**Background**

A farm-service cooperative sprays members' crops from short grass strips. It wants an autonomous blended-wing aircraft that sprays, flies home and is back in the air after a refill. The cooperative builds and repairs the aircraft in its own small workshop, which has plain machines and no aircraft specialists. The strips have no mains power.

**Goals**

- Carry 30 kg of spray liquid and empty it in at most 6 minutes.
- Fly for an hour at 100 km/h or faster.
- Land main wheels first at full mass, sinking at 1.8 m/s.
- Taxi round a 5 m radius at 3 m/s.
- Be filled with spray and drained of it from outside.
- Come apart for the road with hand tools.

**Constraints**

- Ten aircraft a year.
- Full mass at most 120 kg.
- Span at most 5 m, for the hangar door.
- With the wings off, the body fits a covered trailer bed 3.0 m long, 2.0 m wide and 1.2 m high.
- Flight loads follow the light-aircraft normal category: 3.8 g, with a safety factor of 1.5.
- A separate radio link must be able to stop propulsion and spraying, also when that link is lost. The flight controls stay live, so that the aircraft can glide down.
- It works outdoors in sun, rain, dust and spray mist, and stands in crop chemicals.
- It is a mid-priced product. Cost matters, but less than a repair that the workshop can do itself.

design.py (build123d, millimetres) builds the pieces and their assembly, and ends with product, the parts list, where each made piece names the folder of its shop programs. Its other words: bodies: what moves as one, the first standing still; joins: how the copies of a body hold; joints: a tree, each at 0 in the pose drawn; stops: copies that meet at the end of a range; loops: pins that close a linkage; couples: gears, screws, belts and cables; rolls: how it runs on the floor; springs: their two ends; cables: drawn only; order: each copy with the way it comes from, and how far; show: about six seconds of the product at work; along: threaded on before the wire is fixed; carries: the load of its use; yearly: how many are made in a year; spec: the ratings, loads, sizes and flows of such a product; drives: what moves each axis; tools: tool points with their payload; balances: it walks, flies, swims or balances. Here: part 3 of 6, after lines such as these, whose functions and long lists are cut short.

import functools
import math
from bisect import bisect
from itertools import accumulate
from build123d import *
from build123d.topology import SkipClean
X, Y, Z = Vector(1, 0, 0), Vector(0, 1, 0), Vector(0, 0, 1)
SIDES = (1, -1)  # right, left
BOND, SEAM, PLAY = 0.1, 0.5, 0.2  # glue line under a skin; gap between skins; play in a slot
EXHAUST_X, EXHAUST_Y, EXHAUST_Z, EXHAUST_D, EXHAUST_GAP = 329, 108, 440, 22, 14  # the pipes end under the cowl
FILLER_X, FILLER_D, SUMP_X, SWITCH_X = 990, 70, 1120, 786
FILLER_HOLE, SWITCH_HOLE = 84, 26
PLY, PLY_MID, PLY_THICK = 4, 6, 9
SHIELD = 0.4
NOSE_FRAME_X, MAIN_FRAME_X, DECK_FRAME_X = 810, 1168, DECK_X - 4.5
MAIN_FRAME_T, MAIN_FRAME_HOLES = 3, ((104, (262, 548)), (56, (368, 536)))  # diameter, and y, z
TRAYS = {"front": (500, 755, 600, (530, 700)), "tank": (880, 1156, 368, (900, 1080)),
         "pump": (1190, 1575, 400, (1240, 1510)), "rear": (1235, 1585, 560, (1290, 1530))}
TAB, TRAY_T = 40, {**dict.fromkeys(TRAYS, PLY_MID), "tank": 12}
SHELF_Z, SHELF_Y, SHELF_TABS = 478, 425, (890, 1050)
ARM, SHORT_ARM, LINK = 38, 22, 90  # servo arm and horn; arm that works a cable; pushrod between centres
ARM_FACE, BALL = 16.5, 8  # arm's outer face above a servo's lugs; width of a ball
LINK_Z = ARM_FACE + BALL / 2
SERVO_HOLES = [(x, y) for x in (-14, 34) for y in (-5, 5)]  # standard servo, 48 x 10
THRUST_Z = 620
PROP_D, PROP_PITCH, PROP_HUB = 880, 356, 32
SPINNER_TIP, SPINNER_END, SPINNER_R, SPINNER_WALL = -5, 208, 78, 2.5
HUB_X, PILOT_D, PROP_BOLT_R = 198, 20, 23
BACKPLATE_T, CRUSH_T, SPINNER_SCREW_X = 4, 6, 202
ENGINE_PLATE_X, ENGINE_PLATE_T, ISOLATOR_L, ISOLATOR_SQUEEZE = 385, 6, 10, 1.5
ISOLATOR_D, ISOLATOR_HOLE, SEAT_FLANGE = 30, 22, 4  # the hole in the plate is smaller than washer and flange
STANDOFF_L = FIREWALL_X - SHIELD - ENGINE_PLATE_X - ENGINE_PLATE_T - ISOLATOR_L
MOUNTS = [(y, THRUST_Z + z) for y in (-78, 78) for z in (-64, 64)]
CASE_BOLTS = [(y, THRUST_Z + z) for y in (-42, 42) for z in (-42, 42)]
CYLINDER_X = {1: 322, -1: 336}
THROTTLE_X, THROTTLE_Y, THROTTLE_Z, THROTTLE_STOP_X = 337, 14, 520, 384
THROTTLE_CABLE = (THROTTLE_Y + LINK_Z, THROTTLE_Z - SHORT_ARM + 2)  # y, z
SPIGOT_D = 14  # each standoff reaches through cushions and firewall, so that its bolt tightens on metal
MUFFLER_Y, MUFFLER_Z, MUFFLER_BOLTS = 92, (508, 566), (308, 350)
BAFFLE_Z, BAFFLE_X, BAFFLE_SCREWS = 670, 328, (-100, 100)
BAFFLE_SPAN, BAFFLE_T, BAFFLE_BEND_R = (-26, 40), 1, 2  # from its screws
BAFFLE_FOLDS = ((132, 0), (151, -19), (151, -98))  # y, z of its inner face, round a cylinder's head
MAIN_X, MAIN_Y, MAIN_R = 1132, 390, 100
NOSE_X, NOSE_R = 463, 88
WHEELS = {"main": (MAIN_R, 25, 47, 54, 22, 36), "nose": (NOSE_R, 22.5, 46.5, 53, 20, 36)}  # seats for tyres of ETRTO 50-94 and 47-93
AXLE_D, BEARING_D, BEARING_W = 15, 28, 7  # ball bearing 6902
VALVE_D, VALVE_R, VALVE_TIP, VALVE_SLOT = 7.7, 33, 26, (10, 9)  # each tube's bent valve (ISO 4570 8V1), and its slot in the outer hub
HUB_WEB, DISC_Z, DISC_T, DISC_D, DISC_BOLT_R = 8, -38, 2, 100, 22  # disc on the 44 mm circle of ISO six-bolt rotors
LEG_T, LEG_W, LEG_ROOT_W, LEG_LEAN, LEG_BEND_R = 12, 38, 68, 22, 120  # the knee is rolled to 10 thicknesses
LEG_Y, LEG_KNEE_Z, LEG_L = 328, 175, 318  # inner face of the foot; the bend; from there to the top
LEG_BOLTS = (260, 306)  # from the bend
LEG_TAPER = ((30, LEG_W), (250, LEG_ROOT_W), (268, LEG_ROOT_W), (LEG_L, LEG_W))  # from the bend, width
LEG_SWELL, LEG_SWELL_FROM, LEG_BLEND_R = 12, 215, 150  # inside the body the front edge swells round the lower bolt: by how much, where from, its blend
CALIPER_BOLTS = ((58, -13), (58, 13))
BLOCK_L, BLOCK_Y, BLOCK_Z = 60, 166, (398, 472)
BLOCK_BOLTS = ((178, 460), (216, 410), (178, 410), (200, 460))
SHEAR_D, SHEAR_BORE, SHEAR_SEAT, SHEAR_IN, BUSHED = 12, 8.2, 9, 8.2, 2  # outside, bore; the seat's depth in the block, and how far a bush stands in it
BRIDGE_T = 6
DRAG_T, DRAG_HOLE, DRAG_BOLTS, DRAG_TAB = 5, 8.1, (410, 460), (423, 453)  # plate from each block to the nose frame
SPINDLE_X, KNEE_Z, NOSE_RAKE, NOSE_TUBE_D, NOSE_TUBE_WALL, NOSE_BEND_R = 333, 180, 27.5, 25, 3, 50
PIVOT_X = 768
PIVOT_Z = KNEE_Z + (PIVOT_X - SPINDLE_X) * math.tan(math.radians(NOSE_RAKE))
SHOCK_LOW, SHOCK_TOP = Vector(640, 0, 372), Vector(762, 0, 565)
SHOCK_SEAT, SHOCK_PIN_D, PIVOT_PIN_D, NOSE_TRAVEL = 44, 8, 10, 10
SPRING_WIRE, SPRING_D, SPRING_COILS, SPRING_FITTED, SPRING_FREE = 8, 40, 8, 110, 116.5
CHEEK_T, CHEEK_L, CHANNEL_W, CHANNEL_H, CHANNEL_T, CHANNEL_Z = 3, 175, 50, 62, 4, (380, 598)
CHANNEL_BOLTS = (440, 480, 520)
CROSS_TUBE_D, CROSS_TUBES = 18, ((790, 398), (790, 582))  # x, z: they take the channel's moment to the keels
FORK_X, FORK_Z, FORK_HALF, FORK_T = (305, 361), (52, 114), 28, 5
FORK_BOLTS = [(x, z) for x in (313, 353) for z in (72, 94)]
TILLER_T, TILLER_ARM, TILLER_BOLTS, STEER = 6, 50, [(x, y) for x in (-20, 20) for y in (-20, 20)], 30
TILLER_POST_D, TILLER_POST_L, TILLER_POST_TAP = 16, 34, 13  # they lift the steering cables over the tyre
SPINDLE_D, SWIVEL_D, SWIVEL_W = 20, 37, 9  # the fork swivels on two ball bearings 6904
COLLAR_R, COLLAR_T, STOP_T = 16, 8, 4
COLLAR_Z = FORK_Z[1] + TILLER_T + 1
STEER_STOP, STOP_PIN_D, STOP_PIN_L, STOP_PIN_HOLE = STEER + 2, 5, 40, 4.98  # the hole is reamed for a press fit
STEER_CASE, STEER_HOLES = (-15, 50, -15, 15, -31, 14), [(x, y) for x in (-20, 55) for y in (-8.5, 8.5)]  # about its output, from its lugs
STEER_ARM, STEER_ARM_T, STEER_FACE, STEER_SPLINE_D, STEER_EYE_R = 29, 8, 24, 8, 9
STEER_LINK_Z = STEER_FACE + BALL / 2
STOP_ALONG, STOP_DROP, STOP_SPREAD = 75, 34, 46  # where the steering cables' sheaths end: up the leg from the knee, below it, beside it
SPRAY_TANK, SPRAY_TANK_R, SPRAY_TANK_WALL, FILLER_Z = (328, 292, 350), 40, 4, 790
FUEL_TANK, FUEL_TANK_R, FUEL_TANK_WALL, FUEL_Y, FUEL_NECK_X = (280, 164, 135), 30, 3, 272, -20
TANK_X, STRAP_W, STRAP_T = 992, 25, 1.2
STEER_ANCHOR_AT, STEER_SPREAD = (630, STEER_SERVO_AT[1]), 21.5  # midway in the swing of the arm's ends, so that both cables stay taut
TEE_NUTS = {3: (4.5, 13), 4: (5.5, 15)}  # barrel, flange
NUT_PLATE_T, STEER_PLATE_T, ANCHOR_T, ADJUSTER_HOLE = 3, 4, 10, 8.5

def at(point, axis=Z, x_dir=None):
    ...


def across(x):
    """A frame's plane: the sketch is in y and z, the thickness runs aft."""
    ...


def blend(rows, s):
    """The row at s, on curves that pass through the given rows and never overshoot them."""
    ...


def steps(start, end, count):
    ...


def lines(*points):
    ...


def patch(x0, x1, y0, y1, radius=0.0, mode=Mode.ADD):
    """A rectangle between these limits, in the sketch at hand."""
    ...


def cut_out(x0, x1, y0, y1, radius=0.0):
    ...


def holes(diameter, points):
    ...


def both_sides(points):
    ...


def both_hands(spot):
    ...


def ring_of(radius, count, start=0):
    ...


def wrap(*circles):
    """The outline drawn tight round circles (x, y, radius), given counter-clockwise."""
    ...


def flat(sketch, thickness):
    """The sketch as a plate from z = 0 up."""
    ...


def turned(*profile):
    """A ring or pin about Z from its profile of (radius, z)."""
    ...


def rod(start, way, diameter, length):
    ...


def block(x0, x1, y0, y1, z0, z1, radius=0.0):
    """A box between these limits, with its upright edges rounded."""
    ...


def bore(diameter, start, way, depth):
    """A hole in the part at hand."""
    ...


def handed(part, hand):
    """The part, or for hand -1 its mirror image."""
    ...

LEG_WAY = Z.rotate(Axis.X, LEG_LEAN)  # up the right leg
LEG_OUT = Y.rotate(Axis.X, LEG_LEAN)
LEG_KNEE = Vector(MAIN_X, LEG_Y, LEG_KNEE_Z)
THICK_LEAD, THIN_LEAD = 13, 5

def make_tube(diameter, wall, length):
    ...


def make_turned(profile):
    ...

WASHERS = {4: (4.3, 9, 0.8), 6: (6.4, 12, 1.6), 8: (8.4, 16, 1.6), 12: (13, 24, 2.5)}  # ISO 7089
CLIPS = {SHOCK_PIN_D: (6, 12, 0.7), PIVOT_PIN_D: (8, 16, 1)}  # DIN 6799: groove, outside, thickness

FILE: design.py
def make_clip(pin):
    groove, outside, thickness = CLIPS[pin]
    with BuildSketch() as plan:
        Circle(outside / 2)
        holes(groove, [(0, 0)])
        cut_out(0, outside, -0.43 * groove, 0.43 * groove)
        cut_out(0.45 * outside, outside, -outside, outside)
    return flat(plan, thickness)


INSERT = ((2, 0), (2.5, 0), (2.5, -8), (2, -8))
SET_SCREW = ((0, 0), (1.5, 0), (1.5, -3.64), (1.15, -4), (0, -4))
ADJUSTER = ((2.6, -15), (4, -15), (4, 15), (2.6, 15))


def flanged_bush(inside, outside, length, flange, thickness):
    """From the flange's underside down."""
    return (inside / 2, thickness), (flange / 2, thickness), (flange / 2, 0), (outside / 2, 0), (outside / 2, -length), (inside / 2, -length)


def tee_nut(d):
    # Its flange lies on z = 0. The prongs are left off
    barrel, flange = TEE_NUTS[d]
    return flanged_bush(d, barrel, PLY_MID - 0.5, flange, 1)


def grommet(hole, panel, inside):
    """Its groove lies from z = 0 up."""
    r, lip = hole / 2, hole / 2 + 2
    return (inside / 2, -2), (lip, -2), (lip, 0), (r, 0), (r, panel), (lip, panel), (lip, panel + 2), (inside / 2, panel + 2)


def studded(diameter, length, thread, above, below):
    """A rubber mount with a stud at each end."""
    r = thread / 2
    return (0, -below), (r, -below), (r, 0), (diameter / 2, 0), (diameter / 2, length), (r, length), (r, length + above), (0, length + above)


# ================================================================ servos and their links
SPLINE_TOP, SPLINE_TEETH, ARM_T = 15.5, 25, 4


def spline_teeth(radius):
    """The 25-tooth spline of a servo, in the sketch at hand."""
    tips, roots = ring_of(radius, SPLINE_TEETH), ring_of(radius - 0.25, SPLINE_TEETH, 180 / SPLINE_TEETH)
    Polygon(*(p for tooth in zip(tips, roots) for p in tooth), align=None)


def make_servo():
    """Z is its output axis; its lugs lie on z = 0."""
    with BuildPart() as case:
        add([block(-10, 30, -10, 10, -28, 11, 2), block(-18, 38, -9.5, 9.5, 0, 2.5, 2), rod((0, 0, 11), Z, 13, 1)])
        for x, y in SERVO_HOLES:
            bore(3.4, (x, y, 0), Z, 3)
        bore(6, (0, 0, 2), Z, 11)
    return case.part


def make_servo_output():
    with BuildPart() as shaft:
        add(rod((0, 0, 2.1), Z, 5.94, ARM_FACE - ARM_T - 2.1))
        with BuildSketch(Plane.XY.offset(ARM_FACE - ARM_T)):
            spline_teeth(2.95)
        extrude(amount=SPLINE_TOP - ARM_FACE + ARM_T)
        bore(3, (0, 0, SPLINE_TOP), -Z, 8)
    return shaft.part


def make_servo_arm(radius):
    with BuildPart() as arm:
        with BuildSketch(Plane.XY.offset(ARM_FACE - ARM_T)):
            add(wrap((0, 0, 7), (radius, 0, 4)))
            holes(3.2, [(0, 0)])
            holes(3, [(radius, 0)])
        extrude(amount=ARM_T, dir=Z)
        with BuildSketch(Plane.XY.offset(SPLINE_TOP)):
            spline_teeth(2.96)
        extrude(amount=-ARM_T, mode=Mode.SUBTRACT)
    return arm.part


def make_link_ball():
    with BuildPart() as ball:
        Sphere(4)
        Cylinder(2.8, BALL)
        Hole(1.55)
    return ball.part


def make_link_eye():
    with BuildPart() as eye:
        Cylinder(6, 4.4)
        add([block(0, 9, -3, 3, -2.2, 2.2), rod((7, 0, 0), X, 7, 17)])
        Sphere(4.04, mode=Mode.SUBTRACT)
        bore(4, (24, 0, 0), -X, 15)
    return eye.part


def make_cable_nipple():
    """The eye on a control cable's end; it swivels on its ball."""
    with BuildPart() as nipple:
        Cylinder(6, 4.4)
        Sphere(4.04, mode=Mode.SUBTRACT)
    return nipple.part


def make_cable_anchor(high=LINK_Z, foot=20, lanes=(0,)):
    # Pegged and bonded to a tray; two nuts hold the adjuster at the end of a control cable's sheath in it
    half = ANCHOR_T / 2
    edge = [(foot, 0), (foot, 3), (half, high - 11.5), (half, high + 9)]
    with BuildPart() as anchor:
        with BuildSketch(Plane.XZ):
            Polygon(*edge, *((-x, z) for x, z in edge[::-1]), align=None)
        extrude(amount=max(lanes) + 10, both=True)
        for y in lanes:
            add(turned((0, 0), (4, 0), (4, 0.5 - PLY_MID), (3.5, -PLY_MID), (0, -PLY_MID)).moved(Pos(0, y, 0)))
            bore(ADJUSTER_HOLE, (-half, y, high), X, ANCHOR_T)
    return anchor.part


def make_steering_anchor():
    return make_cable_anchor(STEER_LINK_Z, 28, [side * STEER_SPREAD for side in SIDES])


def make_steering_servo():
    """Z is its output axis; its lugs lie on z = 0."""
    with BuildPart() as case:
        add([block(*STEER_CASE, 2), block(-25, 60, -14, 14, 0, LUG_T, 3), rod((0, 0, STEER_CASE[5]), Z, 18, 1)])
        for x, y in STEER_HOLES:
            bore(4.5, (x, y, 0), Z, LUG_T)
        bore(STEER_SPLINE_D, (0, 0, 2), Z, STEER_CASE[5])
    return case.part


def make_steering_output():
    with BuildPart() as shaft:
        add(rod((0, 0, 2.1), Z, STEER_SPLINE_D - 0.06, STEER_FACE - STEER_ARM_T - 2.1))
        with BuildSketch(Plane.XY.offset(STEER_FACE - STEER_ARM_T)):
            spline_teeth(STEER_SPLINE_D / 2 - 0.05)
        extrude(amount=STEER_ARM_T - 2)
        bore(4, (0, 0, STEER_FACE - 2), -Z, 11)
    return shaft.part


def make_double_arm():
    ends = both_sides([(STEER_ARM, 0)])
    with BuildPart() as arm:
        with BuildSketch(Plane.XY.offset(STEER_FACE - STEER_ARM_T)):
            add([wrap((0, 0, 9), (x, y, 6)) for x, y in ends])
            holes(4.3, [(0, 0)])
            holes(5, ends)
        extrude(amount=STEER_ARM_T, dir=Z)
        with BuildSketch(Plane.XY.offset(STEER_FACE - 2)):
            spline_teeth(STEER_SPLINE_D / 2 - 0.04)
        extrude(amount=-STEER_ARM_T, mode=Mode.SUBTRACT)
    return arm.part


def make_steering_ball():
    with BuildPart() as ball:
        Sphere(5.5)
        Cylinder(6, BALL, mode=Mode.INTERSECT)
        Hole(2.55)
    return ball.part


def make_steering_eye():
    with BuildPart() as eye:
        Cylinder(STEER_EYE_R, 6)
        Sphere(5.54, mode=Mode.SUBTRACT)
    return eye.part


# ================================================================ engine and propeller
PROP_AT = Plane((HUB_X, 0, THRUST_Z), Z, -X)  # z runs forward, x along a blade
ENGINE_AT = Pos(0, 0, THRUST_Z)
PROP_BOLTS, SPINNER_SCREWS = ring_of(PROP_BOLT_R, 6), ring_of(1, 4, 45)
HUB_D, HUB_L, CRANK_D, RIM_L, RIM_R = 66, 16, 25, 10, (69, SPINNER_R - SPINNER_WALL - PLAY)
BLADE = ((24, 44, 24), (70, 50, 15), (130, 63, 11), (200, 70, 8.5), (280, 65, 6.5), (355, 53, 4.6), (410, 37, 3.2), (PROP_D / 2, 18, 2))  # radius, chord, thickness

LEVER_AT = at((THROTTLE_X, THROTTLE_Y, THROTTLE_Z), Y, -Z)
PLUG_CAP = (62, 134)  # behind its cylinder, and out from the crank
ISOLATOR = flanged_bush(SPIGOT_D - 0.4, ISOLATOR_HOLE, ENGINE_PLATE_T / 2 - 0.1, ISOLATOR_D, ISOLATOR_L + ISOLATOR_SQUEEZE)  # as it is before its bolt is tightened
SLEEVE_END, SPIGOT_END = -ENGINE_PLATE_T - 2 * ISOLATOR_L, STANDOFF_L + SHIELD + PLY_THICK - PLAY
STANDOFF = ((4.2, SLEEVE_END), (SPIGOT_D / 2 - 0.3, SLEEVE_END), (SPIGOT_D / 2, SLEEVE_END + 0.3), (SPIGOT_D / 2, 0), (ISOLATOR_D / 2, 0), (ISOLATOR_D / 2, SEAT_FLANGE), (11, SEAT_FLANGE),
            (11, STANDOFF_L), (SPIGOT_D / 2, STANDOFF_L), (SPIGOT_D / 2, SPIGOT_END - 0.3), (SPIGOT_D / 2 - 0.3, SPIGOT_END), (4.2, SPIGOT_END))


def make_spinner():
    tip, end, r, wall = HUB_X - SPINNER_TIP, HUB_X - SPINNER_END, SPINNER_R, SPINNER_WALL
    with BuildPart() as spinner:
        with BuildSketch(Plane.XZ):
            with BuildLine():
                RadiusArc((0, tip), (3, tip - 2), 3.3)
                ThreePointArc((3, tip - 2), (52, 98), (r, 2))
                Polyline((r, 2), (r, end), (r - wall, end), (r - wall, 2))
                ThreePointArc((r - wall, 2), (49.6, 97.2), (3, tip - 7))
                Polyline((3, tip - 7), (0, tip - 7), (0, tip))
            make_face()
        revolve(axis=Axis.Z)
        with BuildSketch(Plane.YZ):
            patch(-32, 32, end - 20, BACKPLATE_T + PROP_HUB + 4, 14)
        extrude(amount=r + 1, both=True, mode=Mode.SUBTRACT)
        for x, y in SPINNER_SCREWS:
            bore(4.5, (0, 0, HUB_X - SPINNER_SCREW_X), (x, y, 0), r + 1)
    return spinner.part


BACKPLATE = ((PILOT_D / 2, 0), (RIM_R[0], 0), (RIM_R[0], -RIM_L), (RIM_R[1], -RIM_L), (RIM_R[1], BACKPLATE_T - 1), (RIM_R[1] - 1, BACKPLATE_T), (PILOT_D / 2, BACKPLATE_T))
BACKPLATE_HOLES = (25, ring_of(51, 6, 30))
CRUSH_PLATE = ((PILOT_D / 2, 0), (HUB_D / 2, 0), (HUB_D / 2, CRUSH_T - 1), (HUB_D / 2 - 1, CRUSH_T), (PILOT_D / 2, CRUSH_T))


def make_backplate():
    with BuildPart() as plate:
        add(turned(*BACKPLATE))
        for diameter, spots in ((6.6, PROP_BOLTS), BACKPLATE_HOLES):
            with Locations(*spots):
                Hole(diameter / 2)
        for x, y in SPINNER_SCREWS:
            bore(4, (x * 66, y * 66, HUB_X - SPINNER_SCREW_X), (x, y, 0), 12)
    return plate.part


def make_crush_plate():
    with BuildPart() as plate:
        add(turned(*CRUSH_PLATE))
        with Locations(*PROP_BOLTS):
            Hole(3.3)
    return plate.part


def make_propeller():
    twist = lambda r: min(math.degrees(math.atan(PROP_PITCH / (2 * math.pi * r))), 0.42 * r)
    sections = []
    for r in steps(BLADE[0][0], BLADE[-1][0], 20):
        chord, thick = blend(BLADE, r)
        points = [Vector(chord / 2 * x, thick / 2 * y * (1 + 0.3 * x)) for x, y in ring_of(1, 12, 180)]
        faces = [Edge.make_spline(half) for half in (points[:7], points[6:] + points[:1])]
        sections.append(Plane((r, 0, PROP_HUB / 2), Y.rotate(Axis.X, twist(r)), X).location * Wire(faces))
    blade = Solid.make_loft(sections)
    with BuildPart() as propeller:
        add([rod((0, 0, 0), Z, HUB_D + 4, PROP_HUB), blade, blade.rotate(Axis.Z, 180)])
        Hole(PILOT_D / 2)
        with Locations(*PROP_BOLTS):
            Hole(3.15)
    return propeller.part


def make_crankshaft():
    pilot = PILOT_D / 2 - 0.02
    with BuildPart() as crank:
        add(turned((0, 40), (pilot - 1, 40), (pilot, 39), (pilot, 0), (HUB_D / 2, 0), (HUB_D / 2, -HUB_L), (CRANK_D / 2, -HUB_L), (CRANK_D / 2, -120), (0, -120)))
        for x, y in PROP_BOLTS:
            bore(6, (x, y, 0), -Z, HUB_L)
    return crank.part


def make_engine():
    # A flat twin with its carburettor below and its starter-generator behind, about its thrust line
    port_z, carb_z = MUFFLER_Z[1] - THRUST_Z, THROTTLE_Z - THRUST_Z
    with BuildPart() as engine:
        add(turned((0, 0), (20, 0), (24, 20), (38, 66), (0, 66)).moved(at((HUB_X + HUB_L + 1, 0, 0), X)))
        add([block(-48, 48, -48, 48, 280, 374, 18).moved(across(0).location), block(-52, 52, -52, 52, 373, ENGINE_PLATE_X, 9).moved(across(0).location)])
        add([rod((ENGINE_PLATE_X, 0, 0), X, 84, 40), block(318, 356, -24, 24, carb_z - 18, -40, 6), rod((318, 0, carb_z + 6), -X, 52, 44)])
        for side, x in CYLINDER_X.items():
            add(rod((x, 0, 0), Y * side, 56, 146))
            add([rod((x, side * y, 0), Y * side, min(92, 92 - 1.1 * (y - 120)), 2.5) for y in range(56, 145, 8)])
            add([rod((x, side * PLUG_CAP[1], 0), X, 18, PLUG_CAP[0]), block(300, 358, side * (MUFFLER_Y - 17), side * (MUFFLER_Y + 17), port_z, -22, 6)])
            for bolt in MUFFLER_BOLTS:
                bore(5, (bolt, side * MUFFLER_Y, port_z), Z, 15)
        for y in BAFFLE_SCREWS:
            add(rod((BAFFLE_X, y, 40), Z, 12, BAFFLE_Z - THRUST_Z - 40))
            bore(4, (BAFFLE_X, y, BAFFLE_Z - THRUST_Z), -Z, 10)
        for y, z in CASE_BOLTS:
            bore(6, (ENGINE_PLATE_X, y, z - THRUST_Z), -X, 12)
        bore(CRANK_D + 0.06, (HUB_X, 0, 0), X, 120.1)
        add([block(350, THROTTLE_STOP_X + 8, 18, 24, carb_z - 18, carb_z - 8), block(THROTTLE_STOP_X, THROTTLE_STOP_X + 8, 18, 41, carb_z - 26, carb_z - 12)])
        bore(THIN_LEAD + 0.4, (THROTTLE_STOP_X, THROTTLE_CABLE[0], THROTTLE_CABLE[1] - THRUST_Z), X, 8)  # the sheath of the throttle's cable ends here
        bore(8.06, (THROTTLE_X, THROTTLE_Y - 10.1, carb_z), Y, 30)
    return engine.part


def make_throttle_lever():
    # The carburettor's own spring draws it back to idle; that is not drawn
    with BuildPart() as lever:
        with BuildSketch(Plane.XY.offset(ARM_FACE - ARM_T)):
            add(wrap((0, 0, 7), (SHORT_ARM, 0, 4)))
            holes(3, [(SHORT_ARM, 0)])
        extrude(amount=ARM_T, dir=Z)
        add(rod((0, 0, -10), Z, 8, ARM_FACE + 10))
    return lever.part


def make_muffler(side):
    """Its pipe points down, clear of cowl and wing."""
    low, high = (z - THRUST_Z for z in MUFFLER_Z)
    with BuildPart() as muffler:
        add(make_tube(EXHAUST_D, 1, MUFFLER_Z[0] + 8 - EXHAUST_Z).moved(Pos(EXHAUST_X, EXHAUST_Y, EXHAUST_Z - THRUST_Z)))
        add(block(MUFFLER_Y - 32, MUFFLER_Y + 36, low, high, 296, 358, 16).moved(across(0).location))
        for x in MUFFLER_BOLTS:
            bore(5.5, (x, MUFFLER_Y, low), Z, high - low)
    return handed(muffler.part, side)


def make_baffle():
    # A hood over both cylinders and round their heads, which leads the inlets' air through the fins
    path = [Vector(-y, z) for y, z in BAFFLE_FOLDS[::-1]] + [Vector(y, z) for y, z in BAFFLE_FOLDS]
    joints = [path[0], *((a + b) / 2 for a, b in zip(path[1:-2], path[2:-1])), path[-1]]
    start, end = BAFFLE_SPAN
    with BuildPart() as baffle:
        add([bent(a, corner, b, BAFFLE_T, BAFFLE_BEND_R, end - start).moved(across((start + end) / 2).location) for a, corner, b in zip(joints, path[1:], joints[1:])])
        for y in BAFFLE_SCREWS:
            bore(4.5, (0, y, 0), Z, BAFFLE_T)
    return baffle.part


def bent(start, corner, end, thickness, radius, width):
    """A strip whose inner face runs from start round one corner to end, in the XY plane; its width lies along Z."""
    u, v = (corner - start).normalized(), (end - corner).normalized()
    turn, reach = math.copysign(1, u.cross(v).Z), radius * math.tan(math.radians(u.get_angle(v)) / 2)
    m, n = (w.cross(Z) * turn * thickness for w in (u, v))
    a, b = corner - u * reach, corner + v * reach
    edges = [*lines(b, end, end + n, b + n), Edge.make_tangent_arc(a + m, u, b + n), *lines(a + m, start + m, start, a), Edge.make_tangent_arc(a, u, b)]
    return Solid.extrude(Face(Wire(edges)).moved(Pos(0, 0, -width / 2)), Z * width)


def make_engine_plate():
    y, z = MOUNTS[-1][0], MOUNTS[-1][1] - THRUST_Z
    with BuildSketch() as plan:
        add(wrap(*((a, b, ISOLATOR_D / 2 + 3) for a, b in ((-y, -z), (y, -z), (y, z), (-y, z)))))
        holes(86, [(0, 0)])
        holes(ISOLATOR_HOLE, [(y, z - THRUST_Z) for y, z in MOUNTS])
        holes(6.6, [(y, z - THRUST_Z) for y, z in CASE_BOLTS])
        for side in SIDES:
            cut_out(side * 58, side * 82, -36, 36, 11)
            cut_out(-32, 32, side * 54, side * 70, 7)
    return flat(plan, ENGINE_PLATE_T)


# ================================================================ wheels
WHEEL_AT = Plane((MAIN_X, MAIN_Y, MAIN_R), X, Y)  # z runs outward, y down
NOSE_WHEEL_AT = Plane((NOSE_X, 0, NOSE_R), X, Y)
BEARING_Z = {"main": (DISC_Z + DISC_T, 15), "nose": (-18, 11)}  # lower faces of the two bearings
BEARING_SEAT_D = BEARING_D - 0.012  # M7, as the outer rings turn under the load
BEARING_RING_D = (19.2, 19.8)  # outside of the inner ring, inside of the outer
RIM_BOLTS, RIM_FLANGE, HUB_BOSS_R, DISC_BOSS_R, HUB_BORE_D, HUB_PILOT = 5, 3, 18, 27, 22, (28, 2.5)
DISC_BORE_D, DISC_TAP, SPACER_D, HUB_WINDOW_D = 33, 11, 19, 15
FOOT_Z = LEG_Y + LEG_T - MAIN_Y


def make_tyre(which):
    # Pneumatic, with a tube; the air inside is not drawn
    radius, half, seat, flange, hub, _ = WHEELS[which]
    bead, shoulder, seat = hub - RIM_FLANGE, radius - half, seat - 0.2  # its beads sit tight on the hub
    with BuildPart() as tyre:
        with BuildSketch(Plane.XZ):
            with BuildLine():
                Polyline((flange, -bead), (seat, -bead), (seat, bead), (flange, bead))
                RadiusArc((flange, bead), (shoulder, half), 60)
                ThreePointArc((shoulder, half), (radius, 0), (shoulder, -half))
                RadiusArc((shoulder, -half), (flange, -bead), 60)
            make_face()
            with Locations(*((shoulder + half * x, half * y) for angle in (-38, -14, 14, 38) for x, y in ring_of(1, 1, angle))):
                Rectangle(3.5, 2, mode=Mode.SUBTRACT)  # tread
        revolve(axis=Axis.Z)
    return tyre.part


def make_tyre_valve():
    """The bent stem of a tyre's tube: inward from the bead seat, then outward through a window of the hub, with room for a chuck of 20."""
    foot, low = -WHEELS["main"][2] - 0.5, VALVE_SLOT[1] / 2
    with BuildPart() as valve:
        with BuildLine() as path:
            FilletPolyline((foot, 0, low), (-VALVE_R, 0, low), (-VALVE_R, 0, VALVE_TIP), radius=6)
        with BuildSketch(Plane((foot, 0, low), z_dir=X)):
            Circle(VALVE_D / 2)
        sweep(path=path.line)
    return valve.part


def hub_profile(which, outer):
    """Half of a split hub before its dish is milled: z runs from the split outward."""
    _, _, seat, flange, half, _ = WHEELS[which]
    floor = BEARING_Z[which][1] if outer else -BEARING_Z[which][0] - BEARING_W
    pilot, depth = HUB_PILOT[0] / 2, HUB_PILOT[1]
    braked = which == "main" and not outer
    top = -DISC_Z if braked else half
    boss = ((DISC_BOSS_R, half), (DISC_BOSS_R, top - DISC_T), (DISC_BORE_D / 2 - 0.1, top - DISC_T), (DISC_BORE_D / 2 - 0.1, top)) if braked else ()
    split_face = (((HUB_BORE_D / 2, depth + 0.5), (pilot, depth + 0.5), (pilot, 0.5), (pilot + 0.5, 0)) if outer else
                  ((HUB_BORE_D / 2, -depth), (pilot - 0.55, -depth), (pilot - 0.05, 0.5 - depth), (pilot - 0.05, 0)))
    return (*split_face, (seat - 1, 0), (seat, 1), (seat, half - RIM_FLANGE), (flange, half - RIM_FLANGE), (flange, half - 0.5), (flange - 0.5, half), *boss,
            (BEARING_D / 2 + 0.5, top), (BEARING_SEAT_D / 2, top - 0.5), (BEARING_SEAT_D / 2, floor), (HUB_BORE_D / 2, floor))


def hub_dish(which, outer):
    """Inner and outer radius of the dish in a hub's face."""
    return DISC_BOSS_R + 0.5 if which == "main" and not outer else HUB_BOSS_R, WHEELS[which][2] - RIM_FLANGE


def hub_windows(which):
    return ring_of(WHEELS[which][5], RIM_BOLTS, 180)


def make_hub(which, outer):
    half, bolts = WHEELS[which][4:]
    inside, outside = hub_dish(which, outer)
    with BuildPart() as hub:
        add(turned(*hub_profile(which, outer)))
        add(turned((inside, HUB_WEB), (outside, HUB_WEB), (outside, half), (inside, half)), mode=Mode.SUBTRACT)
        for x, y in ring_of(bolts, RIM_BOLTS):
            bore(5.5 if outer else 5, (x, y, 0), Z, HUB_WEB)
        for x, y in hub_windows(which):
            bore(HUB_WINDOW_D, (x, y, 0), Z, HUB_WEB)
        if outer:  # open to the split, so that the half hub goes on over the valve
            add(block(-WHEELS[which][3], -bolts, -VALVE_SLOT[0] / 2, VALVE_SLOT[0] / 2, 0, VALVE_SLOT[1]), mode=Mode.SUBTRACT)
        if which == "main" and not outer:
            for x, y in ring_of(DISC_BOLT_R, 6):
                bore(5, (x, y, -DISC_Z - DISC_T), -Z, DISC_TAP + 1.3)
    return hub.part


def make_brake_disc():
    with BuildSketch() as plan:
        Circle(DISC_D / 2)
        holes(DISC_BORE_D, [(0, 0)])
        holes(5.3, ring_of(DISC_BOLT_R, 6))
        holes(9, ring_of(32, 6, 30))
        holes(4, ring_of(44, 18))
    return flat(plan, DISC_T)


def spacer(length, shaft=AXLE_D, diameter=SPACER_D):
    inside, outside = shaft / 2 + 0.1, diameter / 2
    return (inside, 0), (outside - 0.3, 0), (outside, 0.3), (outside, length - 0.3), (outside - 0.3, length), (inside, length)


def between_bearings(which):
    return BEARING_Z[which][1] - BEARING_Z[which][0] - BEARING_W


AXLE_R, AXLE_NUT_Z = AXLE_D / 2 - 0.005, BEARING_Z["main"][1] + BEARING_W
AXLE_THREAD, AXLE_FLANGE_R, THREAD_RELIEF_R = 12, 15, 4.8
AXLE_STUD_Z, AXLE_END_Z, AXLE_STUD_THREAD, AXLE_BORE = FOOT_Z - LEG_T - 19, AXLE_NUT_Z + 17, 20, AXLE_THREAD + 0.1
MAIN_AXLE = ((0, AXLE_STUD_Z), (5, AXLE_STUD_Z), (AXLE_THREAD / 2, AXLE_STUD_Z + 1), (AXLE_THREAD / 2, FOOT_Z), (AXLE_FLANGE_R, FOOT_Z), (AXLE_FLANGE_R, FOOT_Z + 6), (SPACER_D / 2, FOOT_Z + 9),
             (SPACER_D / 2, BEARING_Z["main"][0]), (AXLE_R, BEARING_Z["main"][0]), (AXLE_R, AXLE_NUT_Z - 2), (AXLE_R - 0.5, AXLE_NUT_Z - 1.5), (THREAD_RELIEF_R, AXLE_NUT_Z - 1.5),
             (THREAD_RELIEF_R, AXLE_NUT_Z + 1.5), (AXLE_THREAD / 2, AXLE_NUT_Z + 1.5), (AXLE_THREAD / 2, AXLE_END_Z - 1), (5, AXLE_END_Z), (0, AXLE_END_Z))
FORK_SPACER = spacer(FORK_HALF + BEARING_Z["nose"][0])
NOSE_AXLE_HALF, NOSE_AXLE_TAP = FORK_HALF - 0.1, 16
NOSE_AXLE = ((0, NOSE_AXLE_TAP - NOSE_AXLE_HALF), (3, NOSE_AXLE_TAP - NOSE_AXLE_HALF), (3, -NOSE_AXLE_HALF), (AXLE_R - 0.5, -NOSE_AXLE_HALF), (AXLE_R, 0.5 - NOSE_AXLE_HALF))
NOSE_AXLE += tuple((r, -z) for r, z in NOSE_AXLE[::-1])

# ================================================================ main gear
FOOT_AT = Plane((MAIN_X, LEG_Y + LEG_T, MAIN_R), X, -Y)  # on the foot's outer face: y runs up, z inward
KNEE_Y = LEG_KNEE_Z - MAIN_R
LEG_UP = Y.rotate(Axis.X, LEG_LEAN)  # up the leg, from its foot's plane
BRAKE_PIVOT, BRAKE_LEVER, BRAKE_STOP_Y, BRAKE_CABLE_Z, BRAKE_PULL = (58, 30), 26, 52, 3.5, 20


def foot_sketch():
    """The foot of a main leg, in the sketch at hand."""
    add(wrap((0, 0, LEG_W / 2), *((x, y, 8) for x, y in CALIPER_BOLTS)))
    patch(-LEG_W / 2, LEG_W / 2, 0, KNEE_Y / 2)


def taper_sketch(start=0.0):
    """A main leg above its bend, which lies at y = start, in the sketch at hand."""
    aft = [Vector(width / 2, start + run) for run, width in LEG_TAPER]
    low, *root, top = (Vector(-corner.X, corner.Y) for corner in aft)
    swell = low + (root[0] - low) * (start + LEG_SWELL_FROM - low.Y) / (root[0] - low).Y
    Polygon(*aft, top, *(corner - X * LEG_SWELL for corner in root[::-1]), swell, low, align=None)
    fillet(vertices().sort_by_distance(swell)[0], LEG_BLEND_R)


def make_main_leg(side):
    knee = Vector(KNEE_Y, LEG_T)
    with BuildPart() as leg:
        with BuildSketch():
            foot_sketch()
        extrude(amount=LEG_T, dir=Z)
        add(bent(Vector(KNEE_Y / 2, LEG_T), knee, knee + Vector(LEG_UP.Y, LEG_UP.Z) * LEG_TAPER[0][0], LEG_T, LEG_BEND_R, LEG_W).moved(across(0).location))
        with BuildSketch(Plane((0, KNEE_Y, LEG_T), X, X.cross(LEG_UP))):
            taper_sketch()
        extrude(amount=LEG_T, dir=LEG_UP.cross(X))
        bore(AXLE_BORE, (0, 0, 0), Z, LEG_T)
        for x, y in CALIPER_BOLTS:
            bore(6.6, (x, y, 0), Z, LEG_T)
        for run in LEG_BOLTS:
            bore(SHEAR_D, Vector(0, KNEE_Y, LEG_T) + LEG_UP * run, LEG_UP.cross(X), LEG_T)
    return handed(leg.part, side)


def leg_face_y(z):
    return LEG_Y - (z - LEG_KNEE_Z) * math.tan(math.radians(LEG_LEAN))


BLOCK_BORES, BLOCK_TAPS = ((22, (183, 434)), (16, (207, 434))), (23, 25, 16)  # lightening; depth of the holes for frame, leg and drag plate
BLOCK_OUTLINE = [*((leg_face_y(z), z) for z in BLOCK_Z), *((BLOCK_Y, z) for z in BLOCK_Z[::-1])]


def shear_bush(grip):
    """From its end in the block to its flange, which is the bolt's washer."""
    inside, outside, length, (_, flange, thickness) = SHEAR_BORE / 2, SHEAR_D / 2 - 0.01, SHEAR_IN + grip, WASHERS[8]
    return (inside, 0), (outside - 0.4, 0), (outside, 0.4), (outside, length), (flange / 2, length), (flange / 2, length + thickness), (inside, length + thickness)


LEG_BUSH, BLOCK_BUSH = shear_bush(LEG_T), shear_bush(BRIDGE_T + MAIN_FRAME_T)


def block_bolt_holes():
    """Those of both gear blocks, in the sketch at hand."""
    holes(SHEAR_D, both_sides(BLOCK_BOLTS[:BUSHED]))
    holes(8.5, both_sides(BLOCK_BOLTS[BUSHED:]))


def make_gear_block():
    # Tapped at both ends, so that it serves both sides
    inward = Vector(-LEG_OUT.Y, -LEG_OUT.Z)
    seat = turned((0, 0), (SHEAR_D / 2, 0), (SHEAR_D / 2, SHEAR_SEAT), (0, SHEAR_SEAT + 0.3 * SHEAR_D))  # with the drill's point
    with BuildPart() as gear_block:
        with BuildSketch():
            Polygon(*BLOCK_OUTLINE, align=None)
            for diameter, spot in BLOCK_BORES:
                holes(diameter, [spot])
        extrude(amount=BLOCK_L, dir=Z)
        for end, way in ((0, Z), (BLOCK_L, -Z)):
            for y, z in BLOCK_BOLTS:
                bore(8, (y, z, end), way, BLOCK_TAPS[0])
            for y, z in BLOCK_BOLTS[:BUSHED]:
                bore(SHEAR_D, (y, z, end), way, SHEAR_SEAT)
        for run in LEG_BOLTS:
            spot = LEG_KNEE + LEG_WAY * run
            bore(8, (spot.Y, spot.Z, BLOCK_L / 2), inward, BLOCK_TAPS[1])
            add(seat.moved(at((spot.Y, spot.Z, BLOCK_L / 2), inward)), mode=Mode.SUBTRACT)
        for z in DRAG_BOLTS:
            bore(8, (BLOCK_Y, z, BLOCK_L / 2), X, BLOCK_TAPS[2])
    return gear_block.part


def make_drag_plate():
    # Takes the moment of braking from a gear block to the nose frame
    (low, high), front, back = BLOCK_Z, NOSE_FRAME_X + PLY_MID, MAIN_X + BLOCK_L / 2
    with BuildSketch() as plan:
        Polygon((front, DRAG_TAB[0] - 4), (back - BLOCK_L, low), (back, low), (back, high), (back - BLOCK_L, high), (front, DRAG_TAB[1] + 4), align=None)
        patch(NOSE_FRAME_X + 0.5, front, *DRAG_TAB)
        holes(DRAG_HOLE, [(MAIN_X, z) for z in DRAG_BOLTS])
        for x, width in ((880, 18), (960, 24), (1040, 30)):
            with Locations((x, (low + high) / 2)):
                SlotOverall(60, width, mode=Mode.SUBTRACT)
    return flat(plan, DRAG_T)


def make_bridge():
    # Ties the two gear blocks together, and is the main frame's lower chord between the keels
    low, high = BLOCK_Z
    with BuildSketch() as plan:
        Polygon(*both_sides([(leg_face_y(low) - 1, low)])[::-1], *both_sides([(leg_face_y(high) - 1, high)]), align=None)
        block_bolt_holes()
        with Locations((0, (low + high) / 2)), GridLocations(76, 0, 4, 1):
            SlotOverall(64, 42, mode=Mode.SUBTRACT)
    return flat(plan, BRIDGE_T)


def make_caliper(side):
    """In the plane of the leg's foot; it straddles the brake disc."""
    disc = FOOT_Z - DISC_Z
    x, y = BRAKE_PIVOT
    with BuildPart() as caliper:
        add([block(36, 68, -21, y + 8, -22, 0, 7), block(x - BRAKE_LEVER - 5, x - BRAKE_LEVER + 16, y, BRAKE_STOP_Y + 8, -5, 0, 3)])
        add(block(x - BRAKE_LEVER - 5, x - BRAKE_LEVER + 5, BRAKE_STOP_Y, BRAKE_STOP_Y + 8, -5, 8.5, 3))
        bore(DISC_D + 2, (0, 0, disc + 0.4), -Z, DISC_T + 0.8)
        bore(5.4, (x - BRAKE_LEVER, BRAKE_STOP_Y - 1, BRAKE_CABLE_Z), Y, 10)
        bore(8.06, (x, y, 0), -Z, 10.1)
        for spot in CALIPER_BOLTS:
            bore(6, (*spot, 0), -Z, 14)
    return handed(caliper.part, side)


def make_brake_lever():
    with BuildPart() as lever:
        with BuildSketch(Plane.XY.offset(BRAKE_CABLE_Z - 3)):
            add(wrap((0, 0, 6), (-BRAKE_LEVER, 0, 4)))
        extrude(amount=6, dir=Z)
        add(rod((0, 0, -10), Z, 8, 12))
    return lever.part


# ================================================================ nose gear
KNEE, PIVOT = Vector(SPINDLE_X, 0, KNEE_Z), Vector(PIVOT_X, 0, PIVOT_Z)
RAKE = (PIVOT - KNEE).normalized()
SLEEVE_D, SLEEVE_BORE, PIVOT_FLANGE = 18, 12, 1
INSIDE_CHANNEL, INSIDE_CHEEKS = CHANNEL_W - 2 * CHANNEL_T - 0.4, NOSE_TUBE_D - 0.4
SLEEVE_HALF = INSIDE_CHANNEL / 2 - PIVOT_FLANGE
TUBE_FOOT = Vector(SPINDLE_X, 0, COLLAR_Z + COLLAR_T)
TUBE_RUN = (PIVOT - KNEE).length - SLEEVE_D / 2
SLEEVE = ((SLEEVE_BORE / 2, -SLEEVE_HALF), (SLEEVE_D / 2 - 0.5, -SLEEVE_HALF), (SLEEVE_D / 2, 0.5 - SLEEVE_HALF))
SLEEVE += tuple((r, -z) for r, z in SLEEVE[::-1])
SPINDLE_SHOULDER, SPINDLE_FOOT = FORK_Z[1] - COLLAR_Z, FORK_Z[0] + 1 - COLLAR_Z  # from the collar's underside; the nut clamps both inner rings and their spacer
SWIVEL_RING_D, SWIVEL_SEAT_D, SWIVEL_SHOULDER_D, FORK_BORE_D = (25.5, 26.1), SWIVEL_D - 0.012, 24, 33  # outside of the inner ring, inside of the outer; seat M7
# The spindle's lock nut only holds the bearings' inner rings together, and is tightened to 10 N m
SPINDLE_THREAD, SPINDLE_R, SPIGOT_R = 21, SPINDLE_D / 2 - 0.005, NOSE_TUBE_D / 2 - NOSE_TUBE_WALL - 0.1
SPINDLE = ((0, SPINDLE_FOOT - SPINDLE_THREAD), (5, SPINDLE_FOOT - SPINDLE_THREAD), (AXLE_THREAD / 2, SPINDLE_FOOT - SPINDLE_THREAD + 1), (AXLE_THREAD / 2, SPINDLE_FOOT - 3),
           (THREAD_RELIEF_R, SPINDLE_FOOT - 3), (THREAD_RELIEF_R, SPINDLE_FOOT), (SPINDLE_R - 0.5, SPINDLE_FOOT), (SPINDLE_R, SPINDLE_FOOT + 0.5), (SPINDLE_R, SPINDLE_SHOULDER),
           (SWIVEL_SHOULDER_D / 2, SPINDLE_SHOULDER), (SWIVEL_SHOULDER_D / 2, 0), (COLLAR_R, 0), (COLLAR_R, COLLAR_T), (SPIGOT_R, COLLAR_T), (SPIGOT_R, COLLAR_T + 19), (SPIGOT_R - 1, COLLAR_T + 20), (0, COLLAR_T + 20))
STOP_PIN_Z = SPINDLE_SHOULDER / 2
STOP_PIN = ((0, -STOP_PIN_L / 2), (STOP_PIN_D / 2 - 0.5, -STOP_PIN_L / 2), (STOP_PIN_D / 2, 0.5 - STOP_PIN_L / 2))
STOP_PIN += tuple((r, -z) for r, z in STOP_PIN[::-1])
SWIVEL_SPACER = spacer(FORK_Z[1] - FORK_Z[0] - 2 * SWIVEL_W, SPINDLE_D, SWIVEL_SHOULDER_D)
PIVOT_BUSH = flanged_bush(PIVOT_PIN_D + 0.02, SLEEVE_BORE, 11, SLEEVE_D, PIVOT_FLANGE)
SHOCK_AT = Plane(SHOCK_LOW, Y, SHOCK_TOP - SHOCK_LOW)
SHOCK_L = (SHOCK_TOP - SHOCK_LOW).length
SHOCK_STROKE = SHOCK_L - (SHOCK_TOP - PIVOT - (SHOCK_LOW - PIVOT).rotate(Axis.Y, NOSE_TRAVEL)).length
STOP_AT = Plane(KNEE + RAKE * STOP_ALONG, Y, RAKE)  # y runs up from the leg
PISTON, SEAT_T, SEAT_R = (100, 108), 5, 20  # along the shock


def make_spindle():
    """It is welded in with the stop pin's hole across the aircraft."""
    with BuildPart() as spindle:
        add(make_turned(SPINDLE))
        bore(STOP_PIN_HOLE, (0, -SWIVEL_SHOULDER_D / 2, STOP_PIN_Z), Y, SWIVEL_SHOULDER_D)
    return spindle.part


def make_nose_leg():
    """From the spindle's collar up."""
    knee = KNEE - TUBE_FOOT
    with BuildPart() as leg:
        with BuildLine() as path:
            FilletPolyline((0, 0, 0), knee, knee + RAKE * TUBE_RUN, radius=NOSE_BEND_R)
        with BuildSketch():
            Circle(NOSE_TUBE_D / 2)
            Circle(NOSE_TUBE_D / 2 - NOSE_TUBE_WALL, mode=Mode.SUBTRACT)
        sweep(path=path.line)
    return leg.part


def make_cheek():
    """About the leg's pivot; the pair stiffens the leg's root and carries the shock's eye."""
    pin, foot = SHOCK_LOW - PIVOT, RAKE * -CHEEK_L
    with BuildSketch() as plan:
        add(wrap((0, 0, 13), (pin.X, pin.Z, 9), (foot.X, foot.Z, 6)))
        holes(SLEEVE_D + PLAY, [(0, 0)])
        holes(SHOCK_PIN_D, [(pin.X, pin.Z)])
    return flat(plan, CHEEK_T)


def make_cable_stop():
    with BuildSketch() as plan:
        add(wrap((0, 0, NOSE_TUBE_D / 2 + 4), (-STOP_SPREAD, -STOP_DROP, 9), (STOP_SPREAD, -STOP_DROP, 9)))
        holes(NOSE_TUBE_D + PLAY, [(0, 0)])
        holes(ADJUSTER_HOLE, both_sides([(STOP_SPREAD, -STOP_DROP)]))
    return flat(plan, STOP_T)


def make_channel():
    # Its back lies on x = 0
    with BuildPart() as channel:
        add(block(-CHANNEL_H, 0, -CHANNEL_W / 2, CHANNEL_W / 2, *CHANNEL_Z))
        add(block(-CHANNEL_H, -CHANNEL_T, CHANNEL_T - CHANNEL_W / 2, CHANNEL_W / 2 - CHANNEL_T, *CHANNEL_Z), mode=Mode.SUBTRACT)
        for z in CHANNEL_BOLTS:
            bore(6.6, (0, 0, z), -X, CHANNEL_T)
        for diameter, spot in ((PIVOT_PIN_D, PIVOT), (SHOCK_PIN_D, SHOCK_TOP), *((CROSS_TUBE_D + 0.25, Vector(x, 0, z)) for x, z in CROSS_TUBES)):
            bore(diameter, (spot.X - NOSE_FRAME_X, -CHANNEL_W / 2, spot.Z), Y, CHANNEL_W)
    return channel.part


def clevis_pin(diameter, grip):
    """From under its head down, with the groove for an E-clip."""
    r, (groove, _, clip) = diameter / 2 - 0.02, CLIPS[diameter]
    neck, end = -grip - 0.1, -grip - clip - 3.5
    return ((0, 2.5), (r + 2, 2.5), (r + 2.5, 2), (r + 2.5, 0), (r, 0), (r, neck), (groove / 2, neck), (groove / 2, neck - clip - 0.05), (r, neck - clip - 0.05),
            (r, end + 0.4), (r - 0.4, end), (0, end))


# Pins: diameter, grip, place
PINS = {"pivot": (PIVOT_PIN_D, CHANNEL_W, PIVOT), "top": (SHOCK_PIN_D, CHANNEL_W, SHOCK_TOP), "low": (SHOCK_PIN_D, NOSE_TUBE_D + 2 * CHEEK_T, SHOCK_LOW)}


def shock_eye(z, width):
    """An eye with its spacers, in the part at hand."""
    add([rod((-6, 0, z), X, 16, 12), rod((-width / 2, 0, z), X, 12, width)])
    bore(SHOCK_PIN_D + 0.02, (-width / 2, 0, z), X, width)


def make_shock_body():
    seat, top = SHOCK_SEAT + SPRING_FITTED, PISTON[1] + SHOCK_STROKE
    with BuildPart() as body:
        add(turned((4.03, 80), (11.5, 80), (11.5, seat), (SEAT_R, seat), (SEAT_R, seat + 5), (11.5, seat + 5), (11.5, SHOCK_L - 20), (5, SHOCK_L - 12), (5, SHOCK_L - 5),
                   (0, SHOCK_L - 5), (0, top), (9, top), (9, PISTON[0]), (4.03, PISTON[0])))
        shock_eye(SHOCK_L, INSIDE_CHANNEL)
    return body.part


def make_shock_rod():
    with BuildPart() as piston:
        add(turned((0, 5), (5, 5), (5, 14), (10, SHOCK_SEAT - SEAT_T - 4), (10, SHOCK_SEAT - SEAT_T), (4, SHOCK_SEAT - SEAT_T),
                   (4, PISTON[0]), (8.97, PISTON[0]), (8.97, PISTON[1]), (0, PISTON[1])))
        shock_eye(0, INSIDE_CHEEKS)
    return piston.part


def make_spring_seat():
    """Slotted, so that it slides in under the compressed spring."""
    with BuildSketch() as plan:
        Circle(SEAT_R)
        holes(8, [(0, 0)])
        cut_out(-4, 4, 0, SEAT_R + 1)
    return flat(plan, SEAT_T)


FORK_TAP, TILLER_TAP = 15, 13


def make_fork_block():
    """About the spindle, at the height above the ground."""
    front, back = (x - SPINDLE_X for x in FORK_X)
    with BuildPart() as fork:
        add(block(front, back, -FORK_HALF, FORK_HALF, *FORK_Z))
        Hole(FORK_BORE_D / 2, 2 * FORK_Z[1])
        for z, way in zip(FORK_Z, (Z, -Z)):
            bore(SWIVEL_SEAT_D, (0, 0, z), way, SWIVEL_W)
            add(Solid.make_cone(SWIVEL_D / 2 + 0.5, SWIVEL_D / 2 - 0.5, 1, Plane((0, 0, z), z_dir=way)), mode=Mode.SUBTRACT)
        for x, z in FORK_BOLTS:
            for side in SIDES:
                bore(6, (x - SPINDLE_X, side * FORK_HALF, z), -Y * side, FORK_TAP)
        for x, y in TILLER_BOLTS:
            bore(5, (x, y, FORK_Z[1]), -Z, TILLER_TAP)
    return fork.part


def make_fork_plate():
    """About the wheel's axle."""
    bolts = [(x - NOSE_X, z - NOSE_R) for x, z in FORK_BOLTS]
    with BuildSketch() as plan:
        (front, low), (_, high) = bolts[:2]
        add(wrap((front, low - 8, 9), (0, 0, 12), (front, high + 8, 9)))
        holes(6.6, [*bolts, (0, 0)])
        add(wrap((-86, -3, 9), (-28, -1, 5)), mode=Mode.SUBTRACT)
    return flat(plan, FORK_T)


def make_tiller():
    """A cable pulls on each of its arms; the stop pin meets the flanks of the notches in its bore."""
    reach, angle = STOP_PIN_L / 2 + 1, math.radians(STEER_STOP)
    waist = STOP_PIN_D / 2 / math.cos(angle)
    flank = [(waist + abs(y) * math.tan(angle), y) for y in (-reach, 0, reach)]
    with BuildSketch() as notches:
        Polygon(*flank, *((-x, -y) for x, y in flank), align=None)
        Circle(reach, mode=Mode.INTERSECT)
    with BuildSketch() as plan:
        (front, left), (back, right) = TILLER_BOLTS[0], TILLER_BOLTS[-1]
        add(wrap((front, left, 6), (0, -TILLER_ARM, 10), (back, left, 6), (back, right, 6), (0, TILLER_ARM, 10), (front, right, 6)))
        holes(SWIVEL_SHOULDER_D + 4, [(0, 0)])
        add(notches.sketch, mode=Mode.SUBTRACT)
        holes(5.5, TILLER_BOLTS)
        holes(6.6, both_hands((0, TILLER_ARM)))
    return flat(plan, TILLER_T)


def make_tiller_post():
    with BuildPart() as post:
        add(rod((0, 0, 0), Z, TILLER_POST_D, TILLER_POST_L))
        bore(6, (0, 0, 0), Z, TILLER_POST_TAP)
        bore(5, (0, 0, TILLER_POST_L), -Z, TILLER_POST_TAP)
    return post.part


# ================================================================ tanks and equipment
TRAY_TOP = {which: tray[2] + TRAY_T[which] for which, tray in TRAYS.items()}
TRAY_TOP.update(lid=TRAY_TOP["rear"] + PLY_MID, shelf=SHELF_Z + PLY_MID)

SPRAY_TANK_AT, FUEL_TANK_AT = Pos(TANK_X, 0, TRAY_TOP["tank"]), Plane((TANK_X, FUEL_Y, TRAY_TOP["shelf"]), X, Z)
SUMP_D, SUMP_DEPTH, SUMP_HOLE = 44, 8, 26
# Each fuel tank's neck has a moulded GL 45 thread (DIN 168). A cap nut draws the stopper's flange onto a gasket on the neck's lip
FUEL_NECK_D, FUEL_NECK_H, FUEL_MOUTH = 42.3, 16, 32
FUEL_THREAD_D, FUEL_PITCH, FUEL_CREST, FUEL_FLANK, FUEL_TURNS, FUEL_THREAD_END = 45, 4, 0.8, 30, 2, 11  # it ends so far below the lip
CAP_NUT_D, CAP_NUT_SKIRT, CAP_NUT_T, CAP_NUT_PLAY = 53, 13, 3, 0.2
STOPPER_D, STOPPER_T, STOPPER_SPIGOT, STOPPER_HOSE_Z, STOPPER_TOP = 41, 3, 15, 12, 17  # its flange; each spigot's reach and height
FUEL_SEAL, FUEL_SEAL_FITTED = (FUEL_MOUTH, STOPPER_D, 2), 1.6  # squeezed 20%
SUMP_STEM, SUMP_OUTLET = 20, 12  # the fitting's stem; its outlet below the sump
SUMP_SEAL = flanged_bush(SUMP_STEM - 0.5, SUMP_HOLE + 0.6, SPRAY_TANK_WALL + 2, 32, 2)  # squeezed 15% between stem and hole
FILLER_TOP, FUEL_TOP = FILLER_Z - TRAY_TOP["tank"], FUEL_TANK[2] + FUEL_NECK_H
# Rubber sleeves that seal the filler's neck and the switch's stem in the skin
FILLER_COLLAR, FILLER_COLLAR_Z = flanged_bush(FILLER_D - 1.2, FILLER_HOLE + 1.2, 13, FILLER_HOLE + 12, 3), 781
SWITCH_BOOT, SWITCH_BOOT_Z = (21.6, SWITCH_HOLE + 0.4, 8), 777


def tank_form(size, radius, inset, *necks):
    """A tank's outside, or the face that lies inset within it."""
    box = block(inset - size[0] / 2, size[0] / 2 - inset, inset - size[1] / 2, size[1] / 2 - inset, inset, size[2] - inset)
    box = box.fillet(radius - inset, box.edges())
    form = box.fuse(*necks)
    return form.fillet(inset, new_edges(box, *necks, combined=form)) if inset else form


def spray_tank_form(inset, over=0.0):
    return tank_form(SPRAY_TANK, SPRAY_TANK_R, inset, rod((FILLER_X - TANK_X, 0, 100), Z, FILLER_D - 2 * inset, FILLER_TOP - 100 + over),
                     rod((SUMP_X - TANK_X, 0, inset - SUMP_DEPTH), Z, SUMP_D - 2 * inset, 60))


def neck_thread(below, turns, play=0.0):
    """A fuel neck's thread, from so far below the lip upward. With play, it is the groove in the cap nut."""
    root, crest, half = FUEL_NECK_D / 2 - 0.3, FUEL_THREAD_D / 2 + play, FUEL_CREST / 2
    foot = half + (crest - root) * math.tan(math.radians(FUEL_FLANK))
    section = Face(Wire.make_polygon([(r, 0, z - below) for r, z in ((root, -foot), (crest, -half), (crest, half), (root, foot))]))
    return Solid.sweep(section, Edge.make_helix(FUEL_PITCH, FUEL_PITCH * turns, crest, center=(0, 0, -below)), is_frenet=True).rotate(Axis.Z, 90)


def fuel_tank_form(inset, over=0.0):
    form = tank_form(FUEL_TANK, FUEL_TANK_R, inset, rod((FUEL_NECK_X, 0, 50), Z, FUEL_NECK_D - 2 * inset, FUEL_TOP - 50 + over))
    return form if inset else form.fuse(neck_thread(FUEL_THREAD_END, FUEL_TURNS).moved(Pos(FUEL_NECK_X, 0, FUEL_TOP)))


def make_spray_tank():
    with BuildPart() as tank:
        add(spray_tank_form(0))
        add(spray_tank_form(SPRAY_TANK_WALL), mode=Mode.SUBTRACT)
        bore(SUMP_HOLE, (SUMP_X - TANK_X, 0, -SUMP_DEPTH), Z, 10)
    return tank.part


def make_fuel_tank():
    with BuildPart() as tank:
        add(fuel_tank_form(0))
        add(fuel_tank_form(FUEL_TANK_WALL, -FUEL_TANK_WALL), mode=Mode.SUBTRACT)
        bore(FUEL_MOUTH, (FUEL_NECK_X, 0, FUEL_TOP), -Z, FUEL_TANK_WALL + 1)
    return tank.part


def make_filler_cap():
    plug = FILLER_D / 2 - SPRAY_TANK_WALL + 0.8
    with BuildPart() as cap:
        add(turned((0, -14), (plug - 2, -14), (plug, -11), (plug, 0), (40, 0), (40, 8), (37, 11), (0, 11)))
        add(block(-28, 28, -4, 4, 11, 17, 3.5))
    return cap.part


def make_sump_fitting():
    """Its barb catches behind the seal."""
    r = SUMP_STEM / 2
    with BuildPart() as fitting:
        add(turned((0, -60), (15, -60), (18, -57), (18, -42), (16, -42), (16, -2), (r, -2), (r, 6), (r + 0.5, 6.5), (r - 1, 11), (0, 11)))
        add(rod((0, 0, -SUMP_OUTLET), X, 16, 22))
        bore(9, (0, 0, 11), -Z, 28)
        bore(9, (0, 0, -SUMP_OUTLET), X, 22)
    return fitting.part


def make_fuel_stopper():
    """Its dip tube, which holds the level probe, feeds the spigot toward -x; the other spigot lets air or fuel in."""
    plug, foot, high = FUEL_MOUTH / 2 - 0.3, FUEL_TANK_WALL + 4 - FUEL_TOP - FUEL_SEAL_FITTED, STOPPER_HOSE_Z
    with BuildPart() as stopper:
        add([turned((0, -6), (plug - 1, -6), (plug, -5), (plug, 0), (STOPPER_D / 2, 0), (STOPPER_D / 2, STOPPER_T), (12, STOPPER_T), (12, STOPPER_TOP), (0, STOPPER_TOP)),
             rod((-STOPPER_SPIGOT, 0, high), X, 8, 2 * STOPPER_SPIGOT), rod((0, 0, foot), Z, 8, -foot)])
        for x, low, way in ((0, foot, -1), (7.5, -6, 1)):
            bore(5.5, (x, 0, low), Z, high + 3 - low)
            bore(5, (x, 0, high), X * way, STOPPER_SPIGOT)
    return stopper.part


def make_cap_nut():
    """As it stands on the neck's lip; the hoses' spigots pass through its top."""
    core, r, seat = FUEL_NECK_D / 2 + CAP_NUT_PLAY, CAP_NUT_D / 2, FUEL_SEAL_FITTED + STOPPER_T
    top = seat + CAP_NUT_T
    with BuildPart() as cap:
        add(turned((FUEL_MOUTH / 2, seat), (core, seat), (core, -CAP_NUT_SKIRT), (r, -CAP_NUT_SKIRT), (r, top - 1), (r - 1, top), (FUEL_MOUTH / 2, top)))
        add(neck_thread(FUEL_THREAD_END + FUEL_PITCH, FUEL_TURNS + 1.5, CAP_NUT_PLAY), mode=Mode.SUBTRACT)
        for x, y in ring_of(r + 1, 12):
            bore(4, (x, y, -CAP_NUT_SKIRT), Z, CAP_NUT_SKIRT + top)
    return cap.part


def make_strap(width, height, radius, tray=PLY_MID):
    """A loop of webbing round a box and the tray under it; it lies across X."""
    # Its buckle, on top, and its free tail, of 150 or more, are left off
    with BuildPart() as strap:
        with BuildSketch(Plane.YZ):
            for grow, mode in ((STRAP_T, Mode.ADD), (0, Mode.SUBTRACT)):
                patch(-width / 2 - grow, width / 2 + grow, -grow, height + grow, radius + grow, mode)
                patch(-width / 2 - grow, width / 2 + grow, -tray - grow, height / 2, mode=mode)
        extrude(amount=STRAP_W / 2, both=True)
    return strap.part


def make_box(length, width, height, radius=4):
    with BuildPart() as box:
        add(block(-length / 2, length / 2, -width / 2, width / 2, 0, height, radius))
    return box.part


LUG_T = 3
